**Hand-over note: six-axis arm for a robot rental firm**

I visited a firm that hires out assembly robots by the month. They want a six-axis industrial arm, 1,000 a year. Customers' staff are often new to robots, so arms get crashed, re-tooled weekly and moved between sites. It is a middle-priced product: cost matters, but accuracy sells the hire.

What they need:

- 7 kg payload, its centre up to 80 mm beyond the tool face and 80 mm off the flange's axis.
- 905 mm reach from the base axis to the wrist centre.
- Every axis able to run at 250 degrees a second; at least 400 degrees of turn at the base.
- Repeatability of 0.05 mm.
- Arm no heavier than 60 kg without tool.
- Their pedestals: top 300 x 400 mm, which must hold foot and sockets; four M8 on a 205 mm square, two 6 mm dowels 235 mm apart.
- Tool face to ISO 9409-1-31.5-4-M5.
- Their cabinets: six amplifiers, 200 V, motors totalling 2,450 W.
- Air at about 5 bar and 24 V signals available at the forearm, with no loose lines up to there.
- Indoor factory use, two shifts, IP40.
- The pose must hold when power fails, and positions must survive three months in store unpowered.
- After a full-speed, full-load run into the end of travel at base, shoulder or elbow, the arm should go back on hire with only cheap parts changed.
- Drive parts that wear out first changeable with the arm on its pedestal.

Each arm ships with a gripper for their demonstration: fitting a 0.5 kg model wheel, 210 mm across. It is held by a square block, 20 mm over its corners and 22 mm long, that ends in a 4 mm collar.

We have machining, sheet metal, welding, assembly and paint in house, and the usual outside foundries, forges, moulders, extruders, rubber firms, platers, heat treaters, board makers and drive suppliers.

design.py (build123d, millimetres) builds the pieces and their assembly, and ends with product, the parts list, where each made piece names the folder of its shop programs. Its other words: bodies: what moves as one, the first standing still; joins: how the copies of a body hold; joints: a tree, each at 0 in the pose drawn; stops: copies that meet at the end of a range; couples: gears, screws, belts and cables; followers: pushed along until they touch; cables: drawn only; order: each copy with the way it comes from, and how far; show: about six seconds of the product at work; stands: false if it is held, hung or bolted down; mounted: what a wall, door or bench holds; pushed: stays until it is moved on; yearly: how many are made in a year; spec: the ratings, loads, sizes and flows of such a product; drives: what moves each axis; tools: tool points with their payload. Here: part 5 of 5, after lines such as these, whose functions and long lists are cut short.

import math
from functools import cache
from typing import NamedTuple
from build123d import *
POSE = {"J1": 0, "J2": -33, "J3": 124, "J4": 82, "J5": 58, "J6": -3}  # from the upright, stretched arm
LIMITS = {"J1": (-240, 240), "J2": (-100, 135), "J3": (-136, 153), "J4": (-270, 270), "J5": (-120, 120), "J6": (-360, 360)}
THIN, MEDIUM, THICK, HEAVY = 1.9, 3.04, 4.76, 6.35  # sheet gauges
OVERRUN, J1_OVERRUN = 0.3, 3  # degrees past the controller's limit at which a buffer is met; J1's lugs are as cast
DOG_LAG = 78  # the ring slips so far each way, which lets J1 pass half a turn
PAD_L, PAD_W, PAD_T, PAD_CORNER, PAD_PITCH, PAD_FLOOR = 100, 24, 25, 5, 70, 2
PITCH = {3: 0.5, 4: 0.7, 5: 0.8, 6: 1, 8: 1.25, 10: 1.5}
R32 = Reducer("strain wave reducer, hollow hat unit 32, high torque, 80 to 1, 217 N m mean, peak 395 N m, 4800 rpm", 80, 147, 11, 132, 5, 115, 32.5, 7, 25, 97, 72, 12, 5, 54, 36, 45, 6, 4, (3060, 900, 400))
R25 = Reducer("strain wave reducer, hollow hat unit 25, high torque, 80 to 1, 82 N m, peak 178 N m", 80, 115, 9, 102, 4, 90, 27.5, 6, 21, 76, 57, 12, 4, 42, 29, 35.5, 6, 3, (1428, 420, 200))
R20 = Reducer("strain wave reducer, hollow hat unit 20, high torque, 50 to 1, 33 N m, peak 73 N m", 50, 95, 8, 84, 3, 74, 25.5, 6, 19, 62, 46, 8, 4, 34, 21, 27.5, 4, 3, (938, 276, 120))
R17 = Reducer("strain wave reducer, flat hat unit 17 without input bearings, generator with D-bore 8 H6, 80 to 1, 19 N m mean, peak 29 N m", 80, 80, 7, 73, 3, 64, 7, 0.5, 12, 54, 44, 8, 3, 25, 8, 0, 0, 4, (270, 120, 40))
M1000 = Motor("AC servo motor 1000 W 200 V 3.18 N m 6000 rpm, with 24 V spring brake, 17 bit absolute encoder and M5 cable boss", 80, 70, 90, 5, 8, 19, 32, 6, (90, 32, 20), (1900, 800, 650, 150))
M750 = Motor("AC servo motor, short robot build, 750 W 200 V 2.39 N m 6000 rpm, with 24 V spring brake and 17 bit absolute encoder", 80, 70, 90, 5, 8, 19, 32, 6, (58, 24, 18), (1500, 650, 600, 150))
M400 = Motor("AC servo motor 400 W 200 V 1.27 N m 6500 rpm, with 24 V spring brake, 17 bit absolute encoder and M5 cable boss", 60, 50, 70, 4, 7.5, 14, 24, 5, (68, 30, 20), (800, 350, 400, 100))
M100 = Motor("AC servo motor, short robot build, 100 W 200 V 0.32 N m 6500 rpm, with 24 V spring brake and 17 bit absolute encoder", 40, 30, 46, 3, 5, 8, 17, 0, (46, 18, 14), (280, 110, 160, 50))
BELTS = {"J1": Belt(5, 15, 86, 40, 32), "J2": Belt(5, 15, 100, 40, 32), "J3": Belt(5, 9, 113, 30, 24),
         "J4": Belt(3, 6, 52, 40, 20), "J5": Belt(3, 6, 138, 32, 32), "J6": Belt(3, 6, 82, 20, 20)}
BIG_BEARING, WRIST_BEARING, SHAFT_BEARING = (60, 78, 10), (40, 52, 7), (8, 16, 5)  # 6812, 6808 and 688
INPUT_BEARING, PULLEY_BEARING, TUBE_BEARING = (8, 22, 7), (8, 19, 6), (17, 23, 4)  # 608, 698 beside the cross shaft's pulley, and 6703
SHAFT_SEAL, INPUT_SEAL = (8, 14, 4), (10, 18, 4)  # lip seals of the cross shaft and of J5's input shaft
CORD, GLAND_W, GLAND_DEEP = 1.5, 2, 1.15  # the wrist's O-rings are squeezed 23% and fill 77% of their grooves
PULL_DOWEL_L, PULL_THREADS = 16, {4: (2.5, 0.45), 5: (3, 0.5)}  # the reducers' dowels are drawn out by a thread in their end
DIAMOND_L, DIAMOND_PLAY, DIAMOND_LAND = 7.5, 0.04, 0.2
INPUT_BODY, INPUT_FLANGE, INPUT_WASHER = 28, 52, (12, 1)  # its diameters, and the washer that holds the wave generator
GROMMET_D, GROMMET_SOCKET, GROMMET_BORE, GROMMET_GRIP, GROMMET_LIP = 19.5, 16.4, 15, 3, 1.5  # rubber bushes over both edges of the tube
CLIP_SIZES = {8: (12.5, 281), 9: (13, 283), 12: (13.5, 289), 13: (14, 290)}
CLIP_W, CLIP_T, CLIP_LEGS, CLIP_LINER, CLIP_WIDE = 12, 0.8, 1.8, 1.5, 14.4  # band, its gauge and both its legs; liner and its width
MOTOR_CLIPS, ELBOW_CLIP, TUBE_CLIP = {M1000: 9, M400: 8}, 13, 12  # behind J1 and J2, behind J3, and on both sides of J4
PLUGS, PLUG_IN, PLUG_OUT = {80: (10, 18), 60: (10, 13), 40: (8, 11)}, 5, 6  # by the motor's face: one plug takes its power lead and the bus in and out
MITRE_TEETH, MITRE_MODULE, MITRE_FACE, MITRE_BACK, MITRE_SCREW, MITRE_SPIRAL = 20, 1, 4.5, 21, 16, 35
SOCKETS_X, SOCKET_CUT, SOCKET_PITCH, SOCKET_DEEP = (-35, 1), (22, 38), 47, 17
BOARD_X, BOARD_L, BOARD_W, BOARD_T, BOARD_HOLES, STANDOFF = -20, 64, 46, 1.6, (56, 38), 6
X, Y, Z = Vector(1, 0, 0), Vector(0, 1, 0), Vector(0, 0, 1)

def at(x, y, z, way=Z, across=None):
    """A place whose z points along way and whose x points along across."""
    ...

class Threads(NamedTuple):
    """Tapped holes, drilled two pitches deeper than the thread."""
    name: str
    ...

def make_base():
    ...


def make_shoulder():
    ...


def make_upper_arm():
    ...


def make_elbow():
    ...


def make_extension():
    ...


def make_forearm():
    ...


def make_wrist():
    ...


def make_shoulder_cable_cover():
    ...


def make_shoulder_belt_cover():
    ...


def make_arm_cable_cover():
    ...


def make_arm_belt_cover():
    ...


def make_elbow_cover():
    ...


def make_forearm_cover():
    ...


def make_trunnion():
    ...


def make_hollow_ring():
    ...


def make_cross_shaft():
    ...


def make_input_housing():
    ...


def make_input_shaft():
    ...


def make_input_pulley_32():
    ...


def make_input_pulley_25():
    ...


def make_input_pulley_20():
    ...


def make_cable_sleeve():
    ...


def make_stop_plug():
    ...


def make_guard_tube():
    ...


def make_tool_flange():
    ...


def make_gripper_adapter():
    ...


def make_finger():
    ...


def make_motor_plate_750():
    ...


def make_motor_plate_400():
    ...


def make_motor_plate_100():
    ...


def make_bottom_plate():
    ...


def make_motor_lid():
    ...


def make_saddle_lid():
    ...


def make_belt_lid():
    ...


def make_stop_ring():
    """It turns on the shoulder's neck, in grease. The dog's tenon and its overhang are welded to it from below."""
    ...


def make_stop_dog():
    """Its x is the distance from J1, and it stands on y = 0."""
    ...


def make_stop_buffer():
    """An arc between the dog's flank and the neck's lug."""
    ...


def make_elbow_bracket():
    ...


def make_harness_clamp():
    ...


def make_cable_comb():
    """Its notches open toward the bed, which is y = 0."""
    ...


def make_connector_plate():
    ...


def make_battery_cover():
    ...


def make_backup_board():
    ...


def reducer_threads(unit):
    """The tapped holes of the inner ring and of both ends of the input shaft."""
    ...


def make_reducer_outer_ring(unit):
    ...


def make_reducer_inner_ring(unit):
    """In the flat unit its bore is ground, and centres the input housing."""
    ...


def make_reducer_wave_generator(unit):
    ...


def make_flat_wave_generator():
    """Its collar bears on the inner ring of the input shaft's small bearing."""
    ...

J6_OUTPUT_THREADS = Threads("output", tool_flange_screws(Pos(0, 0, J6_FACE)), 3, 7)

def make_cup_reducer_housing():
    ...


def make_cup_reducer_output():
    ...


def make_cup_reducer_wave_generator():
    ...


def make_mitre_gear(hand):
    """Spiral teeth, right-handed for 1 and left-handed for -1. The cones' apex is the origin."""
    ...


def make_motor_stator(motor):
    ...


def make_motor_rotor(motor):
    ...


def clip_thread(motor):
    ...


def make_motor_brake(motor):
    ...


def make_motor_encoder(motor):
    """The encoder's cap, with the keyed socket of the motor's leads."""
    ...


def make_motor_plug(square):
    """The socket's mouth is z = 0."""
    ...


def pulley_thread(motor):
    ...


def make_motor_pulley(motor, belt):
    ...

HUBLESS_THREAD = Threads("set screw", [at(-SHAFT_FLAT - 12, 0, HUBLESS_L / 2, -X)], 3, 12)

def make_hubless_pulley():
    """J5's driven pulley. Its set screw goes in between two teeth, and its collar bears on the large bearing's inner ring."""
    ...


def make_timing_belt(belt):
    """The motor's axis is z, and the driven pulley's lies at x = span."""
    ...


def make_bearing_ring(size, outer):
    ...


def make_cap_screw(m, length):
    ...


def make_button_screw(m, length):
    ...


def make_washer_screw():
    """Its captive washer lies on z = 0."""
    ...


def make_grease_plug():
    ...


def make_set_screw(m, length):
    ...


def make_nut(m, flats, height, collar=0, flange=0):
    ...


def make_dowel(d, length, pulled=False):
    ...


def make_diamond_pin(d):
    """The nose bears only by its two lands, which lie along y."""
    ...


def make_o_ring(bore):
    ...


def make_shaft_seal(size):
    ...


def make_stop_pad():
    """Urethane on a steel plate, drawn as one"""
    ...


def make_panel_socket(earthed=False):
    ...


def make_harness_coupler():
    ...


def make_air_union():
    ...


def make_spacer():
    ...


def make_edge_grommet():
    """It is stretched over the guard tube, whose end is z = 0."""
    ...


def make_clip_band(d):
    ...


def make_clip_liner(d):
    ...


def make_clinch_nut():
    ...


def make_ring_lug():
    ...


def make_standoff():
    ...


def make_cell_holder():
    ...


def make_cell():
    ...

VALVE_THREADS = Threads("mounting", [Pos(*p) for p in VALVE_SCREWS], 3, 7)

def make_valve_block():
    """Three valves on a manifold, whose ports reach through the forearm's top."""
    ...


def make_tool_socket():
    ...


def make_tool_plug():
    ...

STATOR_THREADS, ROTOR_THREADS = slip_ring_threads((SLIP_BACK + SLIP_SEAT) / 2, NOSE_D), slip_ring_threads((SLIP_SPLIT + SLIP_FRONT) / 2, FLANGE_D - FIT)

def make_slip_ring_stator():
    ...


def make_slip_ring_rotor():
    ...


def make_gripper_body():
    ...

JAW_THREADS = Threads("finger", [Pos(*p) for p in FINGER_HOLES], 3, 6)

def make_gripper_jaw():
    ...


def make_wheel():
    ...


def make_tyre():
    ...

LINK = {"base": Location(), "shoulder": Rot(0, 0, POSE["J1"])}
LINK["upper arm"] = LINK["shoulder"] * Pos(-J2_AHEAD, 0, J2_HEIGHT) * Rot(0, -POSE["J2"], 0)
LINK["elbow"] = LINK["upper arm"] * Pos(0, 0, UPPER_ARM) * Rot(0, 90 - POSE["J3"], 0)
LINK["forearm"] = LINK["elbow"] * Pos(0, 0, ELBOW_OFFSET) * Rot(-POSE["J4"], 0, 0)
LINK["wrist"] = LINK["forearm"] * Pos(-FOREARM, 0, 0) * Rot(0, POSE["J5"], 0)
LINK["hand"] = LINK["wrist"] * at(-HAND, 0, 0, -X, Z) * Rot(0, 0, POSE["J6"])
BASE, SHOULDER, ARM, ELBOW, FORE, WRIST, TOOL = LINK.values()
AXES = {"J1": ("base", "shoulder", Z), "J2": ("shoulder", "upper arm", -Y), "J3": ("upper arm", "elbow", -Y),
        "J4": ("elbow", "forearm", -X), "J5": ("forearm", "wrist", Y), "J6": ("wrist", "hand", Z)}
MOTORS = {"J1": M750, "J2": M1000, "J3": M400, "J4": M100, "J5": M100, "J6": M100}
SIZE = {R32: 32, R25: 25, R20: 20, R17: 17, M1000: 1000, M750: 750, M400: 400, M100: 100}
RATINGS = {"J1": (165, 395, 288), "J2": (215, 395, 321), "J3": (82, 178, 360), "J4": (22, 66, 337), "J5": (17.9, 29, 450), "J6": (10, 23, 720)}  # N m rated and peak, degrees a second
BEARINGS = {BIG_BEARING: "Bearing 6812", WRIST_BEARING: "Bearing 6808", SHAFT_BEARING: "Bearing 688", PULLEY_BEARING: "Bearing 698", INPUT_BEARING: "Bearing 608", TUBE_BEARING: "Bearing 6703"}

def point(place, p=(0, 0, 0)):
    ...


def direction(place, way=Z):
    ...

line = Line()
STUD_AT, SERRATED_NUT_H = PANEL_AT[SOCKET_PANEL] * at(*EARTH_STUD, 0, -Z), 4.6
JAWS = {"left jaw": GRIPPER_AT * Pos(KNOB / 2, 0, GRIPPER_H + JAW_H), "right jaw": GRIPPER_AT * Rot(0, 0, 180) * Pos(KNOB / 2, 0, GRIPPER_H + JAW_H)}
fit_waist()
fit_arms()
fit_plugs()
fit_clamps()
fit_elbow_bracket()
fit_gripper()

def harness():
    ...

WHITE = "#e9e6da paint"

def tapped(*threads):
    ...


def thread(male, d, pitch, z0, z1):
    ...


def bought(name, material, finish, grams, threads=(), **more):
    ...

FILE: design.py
def list_pieces():
    # the castings are solution treated and aged to T6 before they are milled; as cast they would not bear a run into the stops
    made = [("aluminium A356", WHITE, "Base, Shoulder, Upper arm, Elbow, Extension, Forearm, Wrist"),
            ("PC-ABS", WHITE.replace("paint", "plastic"), "Shoulder cable cover, Shoulder belt cover, Arm cable cover, Arm belt cover, Elbow cover, Forearm cover"),
            ("steel C45", "blackened steel", "Trunnion, Hollow ring, Cross shaft, Input housing"), ("steel C45", "steel", "Input shaft"), ("alloy steel 42CrMo4", "nickel", "Tool flange"),
            ("aluminium 6061-T6", "aluminium", "Input pulley 32, Input pulley 25, Input pulley 20, Gripper adapter, Finger"),
            ("stainless steel 304", "stainless steel", "Guard tube"), ("acetal (POM)", "white plastic", "Cable sleeve, Stop plug"), ("rubber", "#c98a2b plastic", "Stop buffer"),
            ("mild steel S235", "zinc steel", "Motor plate 750, Motor plate 400, Motor plate 100, Bottom plate, Harness clamp, Stop ring, Stop dog, Elbow bracket"),
            ("mild steel S235", WHITE, "Saddle lid, Motor lid, Belt lid, Connector plate, Battery cover"), ("rubber EPDM", "black rubber", "Cable comb"), ("FR4", "green plastic", "Backup board")]
    pieces = {name: {"folder": name.lower().replace(" ", "_"), "material": material, "finish": finish} for material, finish, names in made for name in names.split(", ")}
    for unit in (R32, R25, R20, R17):
        ring, shaft = reducer_threads(unit)
        for part, finish, grams, threads in zip(("outer ring", "inner ring", "wave generator"), ("grey steel", "bright steel", "bright steel"), unit.grams, ((), tapped(ring), tapped(shaft))):
            pieces[f"Reducer {SIZE[unit]} {part}"] = bought(unit.name, "alloy steel", finish, grams, threads)
    for part, grams, threads in (("housing", 260, ()), ("output", 120, tapped(J6_OUTPUT_THREADS)), ("wave generator", 60, ())):
        pieces[f"Cup reducer {part}"] = bought("strain wave reducer, flat cup unit 17 with input shaft, 50 to 1, 11 N m, peak 23 N m", "alloy steel", "bright steel", grams, threads)
    for motor in (M1000, M750, M400, M100):
        for part, material, finish, grams in zip(("stator", "rotor", "brake", "encoder"), ("steel", "steel", "steel", "PBT"), ("black paint", "bright steel", "dark grey paint", "black plastic"), motor.grams):
            pieces[f"Motor {SIZE[motor]} {part}"] = bought(motor.name, material, finish, grams, tapped(clip_thread(motor)) if part == "brake" and motor in MOTOR_CLIPS else ())
    for (square, size), amps in zip(PLUGS.items(), (20, 10, 3)):
        pieces[f"Motor plug {square}"] = bought("keyed latching hybrid plug {} x {}, 6 poles 250 V {} A and 6 signal poles".format(*size, amps), "PBT", "black plastic", square / 20)
    for d in CLIP_SIZES:
        name = f"P-clip {d} mm, band {CLIP_W} wide, rubber-lined steel, M5"
        pieces |= {f"Clip {d} band": bought(name, "zinc steel", "zinc steel", round(3 + 0.24 * d, 1)), f"Clip {d} liner": bought(name, "rubber", "black rubber", (d + 1) / 10, flexible=True)}
    for axis, belt in BELTS.items():
        motor, length = MOTORS[axis], belt.pitch * belt.teeth
        pieces[f"Belt {axis}"] = bought(f"timing belt HTD {length}-{belt.pitch}M-{belt.width}, neoprene with glass cords", "rubber", "black rubber", round(length * belt.width * belt.pitch / 1350, 1))
        pieces[f"Pulley {belt.pitch}M {belt.driver}T"] = bought(f"timing pulley HTD {belt.pitch}M, {belt.driver} teeth, {belt.width} mm belt, bore {motor.shaft}", "aluminium 6061", "aluminium",
                                                                round(belt.radius(belt.driver) ** 2 * belt.width / 100), tapped(pulley_thread(motor)))
    for size, grams in ((BIG_BEARING, (60, 43)), (WRIST_BEARING, (19, 13)), (TUBE_BEARING, (2.4, 1.6))):
        name = "sealed thin section {}-2RS, {} x {} x {}".format(BEARINGS[size].lower(), *size)
        pieces |= {f"{BEARINGS[size]} {ring} ring": bought(name, "bearing steel", "ground steel", g) for ring, g in zip(("outer", "inner"), grams)}
    # J5's 608 and 688 are pressed on both rings, so these sizes are bought with C3 clearance
    pieces |= {f"Bearing {size} {ring} ring": {"bought": f"BEARING {size}", "clearance": group} for size, group in ((608, "C3"), (688, "C3"), (698, "CN")) for ring in ("outer", "inner")}
    pieces |= {name: {"bought": f"{name.replace('O-ring', 'ORING')}x{CORD}", "material": "rubber NBR"} for name in line.places if name.startswith("O-ring")}
    for kind, standard in (("Screw", "ISO4762"), ("Button screw", "ISO7380"), ("Set screw", "ISO4026"), ("Lock nut", "ISO10511")):
        pieces |= {name: {"bought": name.replace(kind, standard)} for name in line.places if name.startswith(kind)}
    for d, (m, pitch) in PULL_THREADS.items():
        size, puller = f"{d} m6 x {PULL_DOWEL_L}, with M{m} pulling thread", [thread(False, m, pitch, PULL_DOWEL_L, PULL_DOWEL_L - 6)]
        for kind, name in (("Dowel", f"pull dowel DIN 7979 D, {size} and air flat"), ("Diamond pin", f"diamond locating pin, {size}, nose {d - DIAMOND_PLAY:g} with lands of {DIAMOND_LAND * d:g}")):
            pieces[f"{kind} {d}x{PULL_DOWEL_L}"] = bought(name, "hardened steel", "ground steel", round(d ** 2 / 12, 1), puller)
    for name in ("Screw M3x8", "Screw M4x10", "Button screw M4x6", "Button screw M4x8"):  # seen from outside
        pieces[name]["finish"] = "zinc steel"
    gripper, wheel = "parallel gripper with servo motor 24 V 0.8 A, 2 x 8 mm, 140 N, self-locking", "model car wheel 210 x 56 with tyre"
    slip_ring = "flat through-bore slip ring, bore 40, 68 across, 6 ways 2 A, 250 rpm, with cable gland"
    for name, hand in (("Mitre gear", "right"), ("Left mitre gear", "left")):
        pieces[name] = bought(f"spiral mitre gear module 1, 20 teeth, {hand} hand, bore 8, hardened", "steel", "blackened steel", 15, tapped(Threads("set screw", [at(-8, 0, MITRE_SCREW, -X)], 3, 4.5)))
    return pieces | {
        "Shaft seal": bought("rotary lip seal {} x {} x {}, NBR, 0.5 bar".format(*SHAFT_SEAL), "rubber", "black rubber", 0.7),
        "Input seal": bought("rotary lip seal {} x {} x {}, NBR, 0.5 bar".format(*INPUT_SEAL), "rubber", "black rubber", 1.2),
        "Hubless pulley": bought("timing pulley HTD 3M, 32 teeth, 6 mm belt, bore 8, without hub", "aluminium 6061", "aluminium", 13, tapped(HUBLESS_THREAD)),
        "Washer screw": bought("socket cap screw M4x8 with captive washer {} x {}".format(*INPUT_WASHER), "alloy steel", "blackened steel", 2.4, [thread(True, 4, PITCH[4], 0, INPUT_WASHER[1] - 8)]),
        "Clinch nut": {"bought": "CLINCH M5"},
        "Grease plug": bought("screw plug M8x1 with captive NBR seal, hexagon socket 4", "steel", "zinc steel", 6, [thread(True, 8, 1, 0, -8)]),
        "Stop pad": bought(f"urethane bumper {PAD_L} x {PAD_W} x {PAD_T}, 95 Shore A, on a steel plate with two sunk holes", "rubber", "#e9e6da plastic", 100),
        "Patch screw": bought("button head screw M4x8 with thread lock patch", "alloy steel", "zinc steel", 1.1, [thread(True, 4, PITCH[4], 0, -8)]),
        "Serrated nut M4": bought("serrated flange nut M4, class 8, zinc plated", "steel", "zinc steel", 1.3, [thread(False, 4, PITCH[4], 0, SERRATED_NUT_H)]),
        "Slip ring stator": bought(slip_ring, "aluminium", "aluminium", 50, tapped(STATOR_THREADS)),
        "Slip ring rotor": bought(slip_ring, "aluminium", "aluminium", 35, tapped(ROTOR_THREADS)),
        "Harness coupler": bought("panel coupler for three keyed plugs 9 x 7 on each side: two of 6 poles 250 V 3 A, one of 20 poles 50 V 2 A", "PBT", "black plastic", 8),
        "Reducing union": bought("push-in reducing bulkhead union M12x1, 6 mm to 4 mm tube, 10 bar", "brass", "nickel", 18, [thread(True, 12, 1, 0, -SOCKET_DEEP - MEDIUM)]),
        "Power socket": bought("keyed bulkhead connector, 36 pins and a leading earth contact, 250 V 8.5 A, 18 A for 3 s", "zinc", "grey paint", 95),
        "Signal socket": bought("keyed bulkhead connector, 36 pins, 50 V 3 A", "zinc", "grey paint", 90),
        "Air union": bought("push-in bulkhead union M12x1, 6 mm tube, 10 bar", "brass", "nickel", 18, [thread(True, 12, 1, 0, -SOCKET_DEEP - MEDIUM)]),
        "Union nut": bought("thin panel nut M12x1, hexagon 14, 2 thick, brass", "brass", "nickel", 1, [thread(False, 12, 1, 0, 2)]),
        "Spacer": bought("round spacer M4 x 8, bore 4.3, outside 8, nylon", "PA6", "white plastic", 0.3),
        "Ring lug": bought("crimp ring terminal M4, 1.5 mm2", "copper", "tin", 0.9),
        "Edge grommet": bought(f"rubber end bush for {TUBE_BEARING[0]} mm tube, socket {GROMMET_SOCKET}, bore {GROMMET_BORE}", "rubber", "black rubber", 0.5),
        "Standoff": bought("male-female hexagon standoff M3 x 6 + 3, brass", "brass", "brass", 1.2, [thread(True, 3, 0.5, 0, -3), thread(False, 3, 0.5, STANDOFF, 1)]),
        "Cell holder": bought("battery holder for three 1/2 AA cells, a plus lead for each", "PP", "black plastic", 9),
        "Cell": bought("primary lithium cell ER14250 1/2 AA, 3.6 V 1.2 Ah", "steel", "green plastic", 9),
        "Valve block": bought("manifold with three 5/2 solenoid valves 24 V 0.5 W, seven M5 ports", "aluminium", "dark grey paint", 110, tapped(VALVE_THREADS)),
        "Tool socket": bought("keyed circular panel socket M16, 19 pins, 60 V 2 A", "brass", "nickel", 22, [thread(True, 16, 1.5, 0, -11), thread(True, 16, 0.75, 3, 11)]),
        "Tool plug": bought("angled circular cable plug M16, 19 pins, 60 V 2 A", "zinc", "nickel", 55, [thread(False, 16, 0.75, 3, 12)]),
        "Gripper body": bought(gripper, "aluminium", "black paint", 280),
        "Gripper jaw": bought(gripper, "steel", "blackened steel", 35, tapped(JAW_THREADS)),
        "Wheel": bought(wheel, "ABS", "#8d8d90 plastic", 220, prop=True),
        "Tyre": bought(wheel, "rubber", "black rubber", 260, prop=True)}


def copies(name, piece):
    return [place * piece for place in line.places[name]]


if __name__ == "__main__":
    assembly = Compound(children=[
        *copies("Base", make_base()),  # Base
        *copies("Shoulder", make_shoulder()),  # Shoulder
        *copies("Upper arm", make_upper_arm()),  # Upper arm
        *copies("Elbow", make_elbow()),  # Elbow
        *copies("Extension", make_extension()),  # Extension
        *copies("Forearm", make_forearm()),  # Forearm
        *copies("Wrist", make_wrist()),  # Wrist
        *copies("Shoulder cable cover", make_shoulder_cable_cover()),  # Shoulder cable cover
        *copies("Shoulder belt cover", make_shoulder_belt_cover()),  # Shoulder belt cover
        *copies("Arm cable cover", make_arm_cable_cover()),  # Arm cable cover
        *copies("Arm belt cover", make_arm_belt_cover()),  # Arm belt cover
        *copies("Elbow cover", make_elbow_cover()),  # Elbow cover
        *copies("Forearm cover", make_forearm_cover()),  # Forearm cover
        *copies("Trunnion", make_trunnion()),  # Trunnion
        *copies("Hollow ring", make_hollow_ring()),  # Hollow ring
        *copies("Cross shaft", make_cross_shaft()),  # Cross shaft
        *copies("Tool flange", make_tool_flange()),  # Tool flange
        *copies("Input pulley 32", make_input_pulley_32()),  # Input pulley 32
        *copies("Input pulley 25", make_input_pulley_25()),  # Input pulley 25
        *copies("Input pulley 20", make_input_pulley_20()),  # Input pulley 20
        *copies("Input housing", make_input_housing()),  # Input housing
        *copies("Input shaft", make_input_shaft()),  # Input shaft
        *copies("Cable sleeve", make_cable_sleeve()),  # Cable sleeve
        *copies("Gripper adapter", make_gripper_adapter()),  # Gripper adapter
        *copies("Finger", make_finger()),  # Finger
        *copies("Guard tube", make_guard_tube()),  # Guard tube
        *copies("Motor plate 750", make_motor_plate_750()),  # Motor plate 750
        *copies("Motor plate 400", make_motor_plate_400()),  # Motor plate 400
        *copies("Motor plate 100", make_motor_plate_100()),  # Motor plate 100
        *copies("Bottom plate", make_bottom_plate()),  # Bottom plate
        *copies("Harness clamp", make_harness_clamp()),  # Harness clamp
        *copies("Saddle lid", make_saddle_lid()),  # Saddle lid
        *copies("Motor lid", make_motor_lid()),  # Motor lid
        *copies("Belt lid", make_belt_lid()),  # Belt lid
        *copies("Stop ring", make_stop_ring()),  # Stop ring
        *copies("Stop dog", make_stop_dog()),  # Stop dog
        *copies("Stop buffer", make_stop_buffer()),  # Stop buffer
        *copies("Stop plug", make_stop_plug()),  # Stop plug
        *copies("Elbow bracket", make_elbow_bracket()),  # Elbow bracket
        *copies("Connector plate", make_connector_plate()),  # Connector plate
        *copies("Battery cover", make_battery_cover()),  # Battery cover
        *copies("Cable comb", make_cable_comb()),  # Cable comb
        *copies("Backup board", make_backup_board()),  # Backup board
        *copies("Reducer 32 outer ring", make_reducer_outer_ring(R32)),  # Reducer 32 outer ring
        *copies("Reducer 32 inner ring", make_reducer_inner_ring(R32)),  # Reducer 32 inner ring
        *copies("Reducer 32 wave generator", make_reducer_wave_generator(R32)),  # Reducer 32 wave generator
        *copies("Reducer 25 outer ring", make_reducer_outer_ring(R25)),  # Reducer 25 outer ring
        *copies("Reducer 25 inner ring", make_reducer_inner_ring(R25)),  # Reducer 25 inner ring
        *copies("Reducer 25 wave generator", make_reducer_wave_generator(R25)),  # Reducer 25 wave generator
        *copies("Reducer 20 outer ring", make_reducer_outer_ring(R20)),  # Reducer 20 outer ring
        *copies("Reducer 20 inner ring", make_reducer_inner_ring(R20)),  # Reducer 20 inner ring
        *copies("Reducer 20 wave generator", make_reducer_wave_generator(R20)),  # Reducer 20 wave generator
        *copies("Reducer 17 outer ring", make_reducer_outer_ring(R17)),  # Reducer 17 outer ring
        *copies("Reducer 17 inner ring", make_reducer_inner_ring(R17)),  # Reducer 17 inner ring
        *copies("Reducer 17 wave generator", make_flat_wave_generator()),  # Reducer 17 wave generator
        *copies("Cup reducer housing", make_cup_reducer_housing()),  # Cup reducer housing
        *copies("Cup reducer output", make_cup_reducer_output()),  # Cup reducer output
        *copies("Cup reducer wave generator", make_cup_reducer_wave_generator()),  # Cup reducer wave generator
        *copies("Motor 1000 stator", make_motor_stator(M1000)),  # Motor 1000 stator
        *copies("Motor 1000 rotor", make_motor_rotor(M1000)),  # Motor 1000 rotor
        *copies("Motor 1000 brake", make_motor_brake(M1000)),  # Motor 1000 brake
        *copies("Motor 1000 encoder", make_motor_encoder(M1000)),  # Motor 1000 encoder
        *copies("Motor 750 stator", make_motor_stator(M750)),  # Motor 750 stator
        *copies("Motor 750 rotor", make_motor_rotor(M750)),  # Motor 750 rotor
        *copies("Motor 750 brake", make_motor_brake(M750)),  # Motor 750 brake
        *copies("Motor 750 encoder", make_motor_encoder(M750)),  # Motor 750 encoder
        *copies("Motor 400 stator", make_motor_stator(M400)),  # Motor 400 stator
        *copies("Motor 400 rotor", make_motor_rotor(M400)),  # Motor 400 rotor
        *copies("Motor 400 brake", make_motor_brake(M400)),  # Motor 400 brake
        *copies("Motor 400 encoder", make_motor_encoder(M400)),  # Motor 400 encoder
        *copies("Motor 100 stator", make_motor_stator(M100)),  # Motor 100 stator
        *copies("Motor 100 rotor", make_motor_rotor(M100)),  # Motor 100 rotor
        *copies("Motor 100 brake", make_motor_brake(M100)),  # Motor 100 brake
        *copies("Motor 100 encoder", make_motor_encoder(M100)),  # Motor 100 encoder
        *copies("Motor plug 80", make_motor_plug(M750.square)),  # Motor plug 80
        *copies("Motor plug 60", make_motor_plug(M400.square)),  # Motor plug 60
        *copies("Motor plug 40", make_motor_plug(M100.square)),  # Motor plug 40
        *copies("Belt J1", make_timing_belt(BELTS["J1"])),  # Belt J1
        *copies("Pulley 5M 32T", make_motor_pulley(MOTORS["J1"], BELTS["J1"])),  # Pulley 5M 32T
        *copies("Belt J2", make_timing_belt(BELTS["J2"])),  # Belt J2
        *copies("Belt J3", make_timing_belt(BELTS["J3"])),  # Belt J3
        *copies("Pulley 5M 24T", make_motor_pulley(MOTORS["J3"], BELTS["J3"])),  # Pulley 5M 24T
        *copies("Belt J4", make_timing_belt(BELTS["J4"])),  # Belt J4
        *copies("Pulley 3M 20T", make_motor_pulley(MOTORS["J4"], BELTS["J4"])),  # Pulley 3M 20T
        *copies("Belt J5", make_timing_belt(BELTS["J5"])),  # Belt J5
        *copies("Pulley 3M 32T", make_motor_pulley(MOTORS["J5"], BELTS["J5"])),  # Pulley 3M 32T
        *copies("Hubless pulley", make_hubless_pulley()),  # Hubless pulley
        *copies("Belt J6", make_timing_belt(BELTS["J6"])),  # Belt J6
        *copies("Bearing 6812 outer ring", make_bearing_ring(BIG_BEARING, outer=True)),  # Bearing 6812 outer ring
        *copies("Bearing 6812 inner ring", make_bearing_ring(BIG_BEARING, outer=False)),  # Bearing 6812 inner ring
        *copies("Bearing 6808 outer ring", make_bearing_ring(WRIST_BEARING, outer=True)),  # Bearing 6808 outer ring
        *copies("Bearing 6808 inner ring", make_bearing_ring(WRIST_BEARING, outer=False)),  # Bearing 6808 inner ring
        *copies("Bearing 688 outer ring", make_bearing_ring(SHAFT_BEARING, outer=True)),  # Bearing 688 outer ring
        *copies("Bearing 688 inner ring", make_bearing_ring(SHAFT_BEARING, outer=False)),  # Bearing 688 inner ring
        *copies("Bearing 698 outer ring", make_bearing_ring(PULLEY_BEARING, outer=True)),  # Bearing 698 outer ring
        *copies("Bearing 698 inner ring", make_bearing_ring(PULLEY_BEARING, outer=False)),  # Bearing 698 inner ring
        *copies("Bearing 608 outer ring", make_bearing_ring(INPUT_BEARING, outer=True)),  # Bearing 608 outer ring
        *copies("Bearing 608 inner ring", make_bearing_ring(INPUT_BEARING, outer=False)),  # Bearing 608 inner ring
        *copies("Bearing 6703 outer ring", make_bearing_ring(TUBE_BEARING, outer=True)),  # Bearing 6703 outer ring
        *copies("Bearing 6703 inner ring", make_bearing_ring(TUBE_BEARING, outer=False)),  # Bearing 6703 inner ring
        *copies("Shaft seal", make_shaft_seal(SHAFT_SEAL)),  # Shaft seal
        *copies("Input seal", make_shaft_seal(INPUT_SEAL)),  # Input seal
        *copies("O-ring 20", make_o_ring(20)),  # O-ring 20
        *copies("O-ring 22", make_o_ring(22)),  # O-ring 22
        *copies("O-ring 41", make_o_ring(41)),  # O-ring 41
        *copies("O-ring 65", make_o_ring(65)),  # O-ring 65
        *copies("Screw M5x20", make_cap_screw(5, 20)),  # Screw M5x20
        *copies("Screw M4x35", make_cap_screw(4, 35)),  # Screw M4x35
        *copies("Screw M5x14", make_cap_screw(5, 14)),  # Screw M5x14
        *copies("Screw M4x12", make_cap_screw(4, 12)),  # Screw M4x12
        *copies("Screw M5x16", make_cap_screw(5, 16)),  # Screw M5x16
        *copies("Screw M3x12", make_cap_screw(3, 12)),  # Screw M3x12
        *copies("Screw M3x20", make_cap_screw(3, 20)),  # Screw M3x20
        *copies("Screw M3x8", make_cap_screw(3, 8)),  # Screw M3x8
        *copies("Screw M4x10", make_cap_screw(4, 10)),  # Screw M4x10
        *copies("Screw M3x14", make_cap_screw(3, 14)),  # Screw M3x14
        *copies("Screw M4x16", make_cap_screw(4, 16)),  # Screw M4x16
        *copies("Screw M3x30", make_cap_screw(3, 30)),  # Screw M3x30
        *copies("Screw M3x6", make_cap_screw(3, 6)),  # Screw M3x6
        *copies("Screw M5x12", make_cap_screw(5, 12)),  # Screw M5x12
        *copies("Washer screw", make_washer_screw()),  # Washer screw
        *copies("Grease plug", make_grease_plug()),  # Grease plug
        *copies("Button screw M4x8", make_button_screw(4, 8)),  # Button screw M4x8
        *copies("Button screw M4x6", make_button_screw(4, 6)),  # Button screw M4x6
        *copies("Button screw M4x20", make_button_screw(4, 20)),  # Button screw M4x20
        *copies("Button screw M4x16", make_button_screw(4, 16)),  # Button screw M4x16
        *copies("Button screw M3x5", make_button_screw(3, 5)),  # Button screw M3x5
        *copies("Button screw M3x8", make_button_screw(3, 8)),  # Button screw M3x8
        *copies("Button screw M5x6", make_button_screw(5, 6)),  # Button screw M5x6
        *copies("Button screw M5x10", make_button_screw(5, 10)),  # Button screw M5x10
        *copies("Set screw M4x5", make_set_screw(4, 5)),  # Set screw M4x5
        *copies("Set screw M3x4", make_set_screw(3, 4)),  # Set screw M3x4
        *copies("Dowel 5x16", make_dowel(5, PULL_DOWEL_L, pulled=True)),  # Dowel 5x16
        *copies("Dowel 4x16", make_dowel(4, PULL_DOWEL_L, pulled=True)),  # Dowel 4x16
        *copies("Diamond pin 5x16", make_diamond_pin(5)),  # Diamond pin 5x16
        *copies("Diamond pin 4x16", make_diamond_pin(4)),  # Diamond pin 4x16
        *copies("Lock nut M4", make_nut(4, 7, 3.2, collar=1.8)),  # Lock nut M4
        *copies("Serrated nut M4", make_nut(4, 7, SERRATED_NUT_H, flange=10)),  # Serrated nut M4
        *copies("Mitre gear", make_mitre_gear(1)),  # Mitre gear
        *copies("Left mitre gear", make_mitre_gear(-1)),  # Left mitre gear
        *copies("Stop pad", make_stop_pad()),  # Stop pad
        *copies("Patch screw", make_button_screw(4, 8)),  # Patch screw
        *copies("Power socket", make_panel_socket(earthed=True)),  # Power socket
        *copies("Signal socket", make_panel_socket()),  # Signal socket
        *copies("Air union", make_air_union()),  # Air union
        *copies("Reducing union", make_air_union()),  # Reducing union
        *copies("Harness coupler", make_harness_coupler()),  # Harness coupler
        *copies("Union nut", make_nut(12, 14, 2)),  # Union nut
        *copies("Spacer", make_spacer()),  # Spacer
        *copies("Ring lug", make_ring_lug()),  # Ring lug
        *copies("Edge grommet", make_edge_grommet()),  # Edge grommet
        *copies("Clip 8 band", make_clip_band(8)),  # Clip 8 band
        *copies("Clip 8 liner", make_clip_liner(8)),  # Clip 8 liner
        *copies("Clip 9 band", make_clip_band(9)),  # Clip 9 band
        *copies("Clip 9 liner", make_clip_liner(9)),  # Clip 9 liner
        *copies("Clip 12 band", make_clip_band(12)),  # Clip 12 band
        *copies("Clip 12 liner", make_clip_liner(12)),  # Clip 12 liner
        *copies("Clip 13 band", make_clip_band(13)),  # Clip 13 band
        *copies("Clip 13 liner", make_clip_liner(13)),  # Clip 13 liner
        *copies("Clinch nut", make_clinch_nut()),  # Clinch nut
        *copies("Standoff", make_standoff()),  # Standoff
        *copies("Cell holder", make_cell_holder()),  # Cell holder
        *copies("Cell", make_cell()),  # Cell
        *copies("Valve block", make_valve_block()),  # Valve block
        *copies("Tool socket", make_tool_socket()),  # Tool socket
        *copies("Tool plug", make_tool_plug()),  # Tool plug
        *copies("Slip ring stator", make_slip_ring_stator()),  # Slip ring stator
        *copies("Slip ring rotor", make_slip_ring_rotor()),  # Slip ring rotor
        *copies("Gripper body", make_gripper_body()),  # Gripper body
        *copies("Gripper jaw", make_gripper_jaw()),  # Gripper jaw
        *copies("Wheel", make_wheel()),  # Wheel
        *copies("Tyre", make_tyre()),  # Tyre
    ])

product = {
    "name": "Six-axis industrial robot arm, 7 kg, 905 mm",
    "yearly": 1000,
    "pieces": list_pieces(),
    "bodies": line.bodies,
    "joins": line.joins,  # set screws and the screws of reducers, pulleys and motors also get thread locker, which is not listed

    # each range is that axis's own; the controller also keeps a folded forearm and a lowered upper arm off the base, which ranges can't say
    "joints": [{"name": axis, "type": "hinge", "on": parent, "moves": link, "at": point(LINK[link]), "axis": direction(LINK[link], way),
                "range": [limit - POSE[axis] for limit in LIMITS[axis]]} for axis, (parent, link, way) in AXES.items()] + line.joints,
    "couples": line.couples,
    "stops": [{"joint": axis, "at": limit + math.copysign(OVERRUN, limit) - POSE[axis], "between": [link, buffer]}
              for axis, link in (("J2", "Upper arm-1"), ("J3", "Elbow-1")) for limit, buffer in zip(LIMITS[axis], line.named[f"{axis} buffers"])]
             + [{"joint": "stop ring", "at": lag, "between": [buffer, "Shoulder-1"]} for lag, buffer in zip((-DOG_LAG, DOG_LAG), line.named["J1 buffers"])],
    "followers": [{"joint": "stop ring", "between": line.named["J1 stop"], "pushed": True}],
    # one motor moves both jaws, and its screw holds them in place of a brake; each jaw is listed with half the force
    "drives": [{"joint": axis, "by": line.named[axis], "rated": rated, "peak": peak, "speed": speed, "brake": True, **({"with": "J5"} if axis == "J6" else {})}
               for axis, (rated, peak, speed) in RATINGS.items()] + [{"joint": jaw, "by": line.named[jaw], "rated": 70, "peak": 70, "speed": 50, "brake": True} for jaw in JAWS],
    # each speed is that axis's highest; the controller slows a full load at full reach so that J4 and J5 carry 16.2 N m at most
    "tools": [{"on": "Tool flange-1", "at": point(TOOL, (0, 0, 80)), "payload_kg": 7}],  # between the fingers; the 905 mm reach is to the wrist centre
    # Rails, all from the controller's cabinet, whose two-channel stop circuit cuts the six amplifiers and the brake supply:
    #   200 V three-phase from one amplifier an axis, by the power socket: J1 4.4 A (peak 15), J2 5.7 A (peak 18), J3 2.5 A (peak 9), J4 to J6 0.9 A (peak 3)
    #   24 V brakes, 0.3 A each, from the amplifiers' brake outputs, by the power socket
    #   5 V encoders, 0.6 A, and 24 V tool supply, 2 A, by the signal socket and the backup board
    #   3.6 V encoder backup, under 1 mA, from the three cells by the red and black leads, a diode each, and the board's fuse
    # Orange, one to each motor's socket: three phases and the brake pair (0.75 mm2 for J1 and J2, 0.5 for J3, 0.2 for the rest), and earth, 0.75 mm2 in all.
    # Green: the encoder bus, from the signal socket by the board to J1, and on from encoder to encoder up to J6;
    #   the backup pair is bridged in each plug, so that pulling one leaves the other counts.
    # Grey: eight inputs, eight outputs and 24 V, from the signal socket by the board to the tool socket, and on to the valve block.
    # Black: the outside loop, which crosses J5 from the tool plug to the slip ring, and the short lead from there to the gripper.
    # Yellow: earth, 1.5 mm2, from the power socket's earth contact to the plate's stud and on to the base; the foot has the installer's earth screw.
    #   The links up to the forearm are earthed through their motors' frames, by under 0.05 ohm; wrist and hand carry only 24 V.
    # Blue: supply and exhaust air, 0.49 MPa, in polyurethane hose from the unions to the valve block.
    # The forearm's leads and hoses are a short harness of their own from the elbow's bracket; their plugs pass the guard tube one at a time.
    # Every lead is held on both sides of each joint that it crosses: by the clamps in base, shoulder and upper arm, and by the clips on the J2 and J3 motors,
    #   on the elbow's bracket (one toward J3, one toward J4) and in the forearm. No plug is twisted or pulled.
    # Twist: J1's falls on 0.45 m (0.32 m for J2's lead and the bus) and J4's on 0.22 m, which shears a 1.3 mm core by 0.6% (0.9%) and 1.4%.
    "cables": harness(),
    "order": line.order,
    "show": [{"move": {"J1": -35, "J2": 30, "J3": -20, "J4": 90 - POSE["J4"], "J5": -10}, "seconds": 1.2},
             {"move": {"J6": 360}, "seconds": 0.9},
             {"move": {"J1": 70, "J2": 45, "J3": -45, "J4": -POSE["J4"], "J5": -140, "J6": 0}, "seconds": 1.6},
             {"move": {"J2": 68, "J3": -25, "J5": -103}, "seconds": 0.9},
             {"move": {"J1": 0, "J2": 0, "J3": 0, "J4": 0, "J5": 0}, "seconds": 1.5}],
    "stands": False,
    "mounted": ["Base-1"],  # by four M8 of the cell, inside its guards
    "spec": {"grams": 52000, "volts": 200, "watts": 2450, "ip": 40},  # estimated: 51 kg for the arm, 1 kg for gripper and wheel
}
